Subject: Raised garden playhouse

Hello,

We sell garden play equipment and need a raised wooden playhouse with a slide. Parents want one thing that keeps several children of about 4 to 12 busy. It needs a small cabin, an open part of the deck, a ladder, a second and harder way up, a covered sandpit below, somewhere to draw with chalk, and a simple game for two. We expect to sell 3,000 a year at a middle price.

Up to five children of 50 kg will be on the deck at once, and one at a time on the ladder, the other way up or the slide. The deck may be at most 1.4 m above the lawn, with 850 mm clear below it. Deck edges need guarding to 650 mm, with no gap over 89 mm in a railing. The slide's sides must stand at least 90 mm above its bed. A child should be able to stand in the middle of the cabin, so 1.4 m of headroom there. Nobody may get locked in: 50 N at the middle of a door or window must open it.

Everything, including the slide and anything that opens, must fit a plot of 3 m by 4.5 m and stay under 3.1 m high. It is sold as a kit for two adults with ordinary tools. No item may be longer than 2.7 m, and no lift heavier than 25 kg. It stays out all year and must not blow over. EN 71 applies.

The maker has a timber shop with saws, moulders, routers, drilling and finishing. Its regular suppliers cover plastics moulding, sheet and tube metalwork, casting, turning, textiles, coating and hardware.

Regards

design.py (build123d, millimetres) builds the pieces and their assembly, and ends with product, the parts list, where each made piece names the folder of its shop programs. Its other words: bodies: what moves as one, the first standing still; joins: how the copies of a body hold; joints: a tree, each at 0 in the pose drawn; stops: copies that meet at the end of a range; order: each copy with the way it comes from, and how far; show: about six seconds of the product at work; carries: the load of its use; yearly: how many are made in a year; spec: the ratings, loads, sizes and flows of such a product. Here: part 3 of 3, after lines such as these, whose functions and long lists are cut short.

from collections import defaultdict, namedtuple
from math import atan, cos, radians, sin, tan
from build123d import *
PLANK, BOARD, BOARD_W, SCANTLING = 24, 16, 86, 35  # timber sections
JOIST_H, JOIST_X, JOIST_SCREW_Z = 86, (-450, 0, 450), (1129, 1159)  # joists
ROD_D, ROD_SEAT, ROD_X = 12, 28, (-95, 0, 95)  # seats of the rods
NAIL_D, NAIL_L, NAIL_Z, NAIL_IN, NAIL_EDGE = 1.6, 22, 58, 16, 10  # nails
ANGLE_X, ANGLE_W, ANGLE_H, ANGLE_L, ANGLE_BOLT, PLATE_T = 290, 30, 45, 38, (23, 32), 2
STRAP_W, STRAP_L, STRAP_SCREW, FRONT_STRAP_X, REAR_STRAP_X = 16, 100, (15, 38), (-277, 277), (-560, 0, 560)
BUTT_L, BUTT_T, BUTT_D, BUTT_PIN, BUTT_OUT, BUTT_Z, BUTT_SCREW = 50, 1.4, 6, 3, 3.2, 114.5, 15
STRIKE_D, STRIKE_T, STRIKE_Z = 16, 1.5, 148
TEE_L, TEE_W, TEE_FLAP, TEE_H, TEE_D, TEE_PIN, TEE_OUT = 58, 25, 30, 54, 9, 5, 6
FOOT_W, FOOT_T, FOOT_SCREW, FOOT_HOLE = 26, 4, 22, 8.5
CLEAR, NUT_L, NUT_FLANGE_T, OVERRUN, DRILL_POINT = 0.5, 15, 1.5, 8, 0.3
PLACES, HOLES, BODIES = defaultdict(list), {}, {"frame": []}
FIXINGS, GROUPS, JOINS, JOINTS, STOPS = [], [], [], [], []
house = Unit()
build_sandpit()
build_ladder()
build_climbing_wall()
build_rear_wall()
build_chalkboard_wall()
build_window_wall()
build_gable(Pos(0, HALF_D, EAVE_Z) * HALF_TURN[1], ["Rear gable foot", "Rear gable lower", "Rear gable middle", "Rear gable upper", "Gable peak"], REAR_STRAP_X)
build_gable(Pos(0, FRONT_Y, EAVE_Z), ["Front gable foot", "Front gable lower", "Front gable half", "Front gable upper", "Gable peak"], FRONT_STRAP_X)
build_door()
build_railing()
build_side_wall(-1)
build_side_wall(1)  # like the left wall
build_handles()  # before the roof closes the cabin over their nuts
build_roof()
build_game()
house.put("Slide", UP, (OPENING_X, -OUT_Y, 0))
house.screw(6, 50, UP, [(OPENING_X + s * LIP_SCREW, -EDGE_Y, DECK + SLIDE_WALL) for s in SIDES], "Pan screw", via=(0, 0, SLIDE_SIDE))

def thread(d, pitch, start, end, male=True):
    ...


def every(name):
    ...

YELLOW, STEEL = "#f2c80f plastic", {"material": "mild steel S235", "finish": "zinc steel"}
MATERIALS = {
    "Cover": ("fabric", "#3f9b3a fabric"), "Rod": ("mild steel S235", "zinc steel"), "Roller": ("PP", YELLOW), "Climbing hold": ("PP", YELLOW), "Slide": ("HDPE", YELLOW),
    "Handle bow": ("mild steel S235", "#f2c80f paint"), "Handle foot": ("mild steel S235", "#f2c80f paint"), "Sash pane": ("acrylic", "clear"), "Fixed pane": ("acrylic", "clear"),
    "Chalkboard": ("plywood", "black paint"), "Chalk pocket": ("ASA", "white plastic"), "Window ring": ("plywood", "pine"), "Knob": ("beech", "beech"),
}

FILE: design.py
BOUGHT = {
    **{name: {"bought": "WOOD " + name.split()[1]} for name in PLACES if name.startswith("Screw")},
    **{name: {"bought": "ISO7380 " + name.split()[1]} for name in PLACES if name.startswith("Bolt")},
    **{f"Bolt M8x{length}": {"bought": f"button-head timber bolt M8 x {length}", **STEEL, "threads": thread(8, 1.25, 30 - length, -length)} for length in (80, 90, 100, 110, 120)},
    **{f"Washer M{d}": {"bought": f"serrated lock washer NF E 25-511 Z, M{d}", "material": "spring steel", "finish": "zinc steel"} for d in (6, 8)},
    **{f"T nut M{d}": {"bought": f"flanged T-nut M{d} x {NUT_L}", **STEEL, "threads": thread(d, pitch, NUT_FLANGE_T, -NUT_L, False)} for d, pitch in ((6, 1), (8, 1.25))},
    **{f"Pan screw 6x{length}": {"bought": f"pan-head wood screw 6 x {length}", **STEEL, "threads": thread(6, -2.7, -FOOT_T, -length)} for length in (50,)},
    **{f"Butt hinge {part}": {"bought": f"loose-pin butt hinge {BUTT_L}, {part}", **STEEL} for part in ("frame leaf", "sash leaf", "pin")},
    **{f"Tee hinge {part}": {"bought": f"tee hinge {TEE_L} x {TEE_H}", **STEEL} for part in ("flap", "strap")},
    "Rod clip": {"bought": f"push-on retaining clip for a {ROD_D} shaft", "material": "stainless steel 304"},
    "Nail": {"bought": f"ring-shank nail {NAIL_D} x {NAIL_L}", **STEEL},
    "Joist hanger": {"bought": f"joist hanger for {SCANTLING} x {JOIST_H}", **STEEL},
    "Door catch": {"bought": "cased door magnet, 20 N", "material": "ABS", "finish": "dark grey plastic"},
    "Window catch": {"bought": "double magnetic catch, 15 N", "material": "ABS", "finish": "dark grey plastic"},
    "Strike plate": {"bought": f"strike plate {STRIKE_D} for a magnetic catch", **STEEL},
    "Floor angle": {"bought": f"angle bracket {ANGLE_H} x {ANGLE_L} x {ANGLE_W}", "material": "mild steel S235", "finish": "#2f7d32 paint"},
    "Gable strap": {"bought": f"mending plate {STRAP_L} x {STRAP_W}", "material": "mild steel S235", "finish": "#2f7d32 paint"},
}

product = {
    "name": "Elevated cubby house with slide",
    "yearly": 3000,
    "pieces": {name: BOUGHT.get(name) or {"folder": name.lower().replace(" ", "_"), **dict(zip(("material", "finish"), MATERIALS.get(name, ("pine", "pine"))))} for name in PLACES},
    "bodies": BODIES,
    "joins": JOINS,
    "joints": JOINTS,
    "stops": STOPS,
    "order": GROUPS + house.steps,
    # Six stakes, which hold it down in a gale, and two ground cloths are added on site and are left out
    "carries": [{"on": every("Floor board"), "newtons": 2500}, *({"on": [copy], "newtons": 500} for copy in ("Tread-2", "Climbing hold-3", "Slide-1"))],
    "show": [
        {"move": {"door": 100}, "seconds": 1.5},
        {"move": {name: 110 for name in BODIES if "sash" in name}, "seconds": 1.5},
        {"move": {f"roller {k}": 240 for k in (1, 5, 9)}, "seconds": 1.2},
        {"move": {name: 0 for name in BODIES if "sash" in name or name == "door"}, "seconds": 1.8},
    ],
    "spec": {"size": [None, None, 2800]},
}
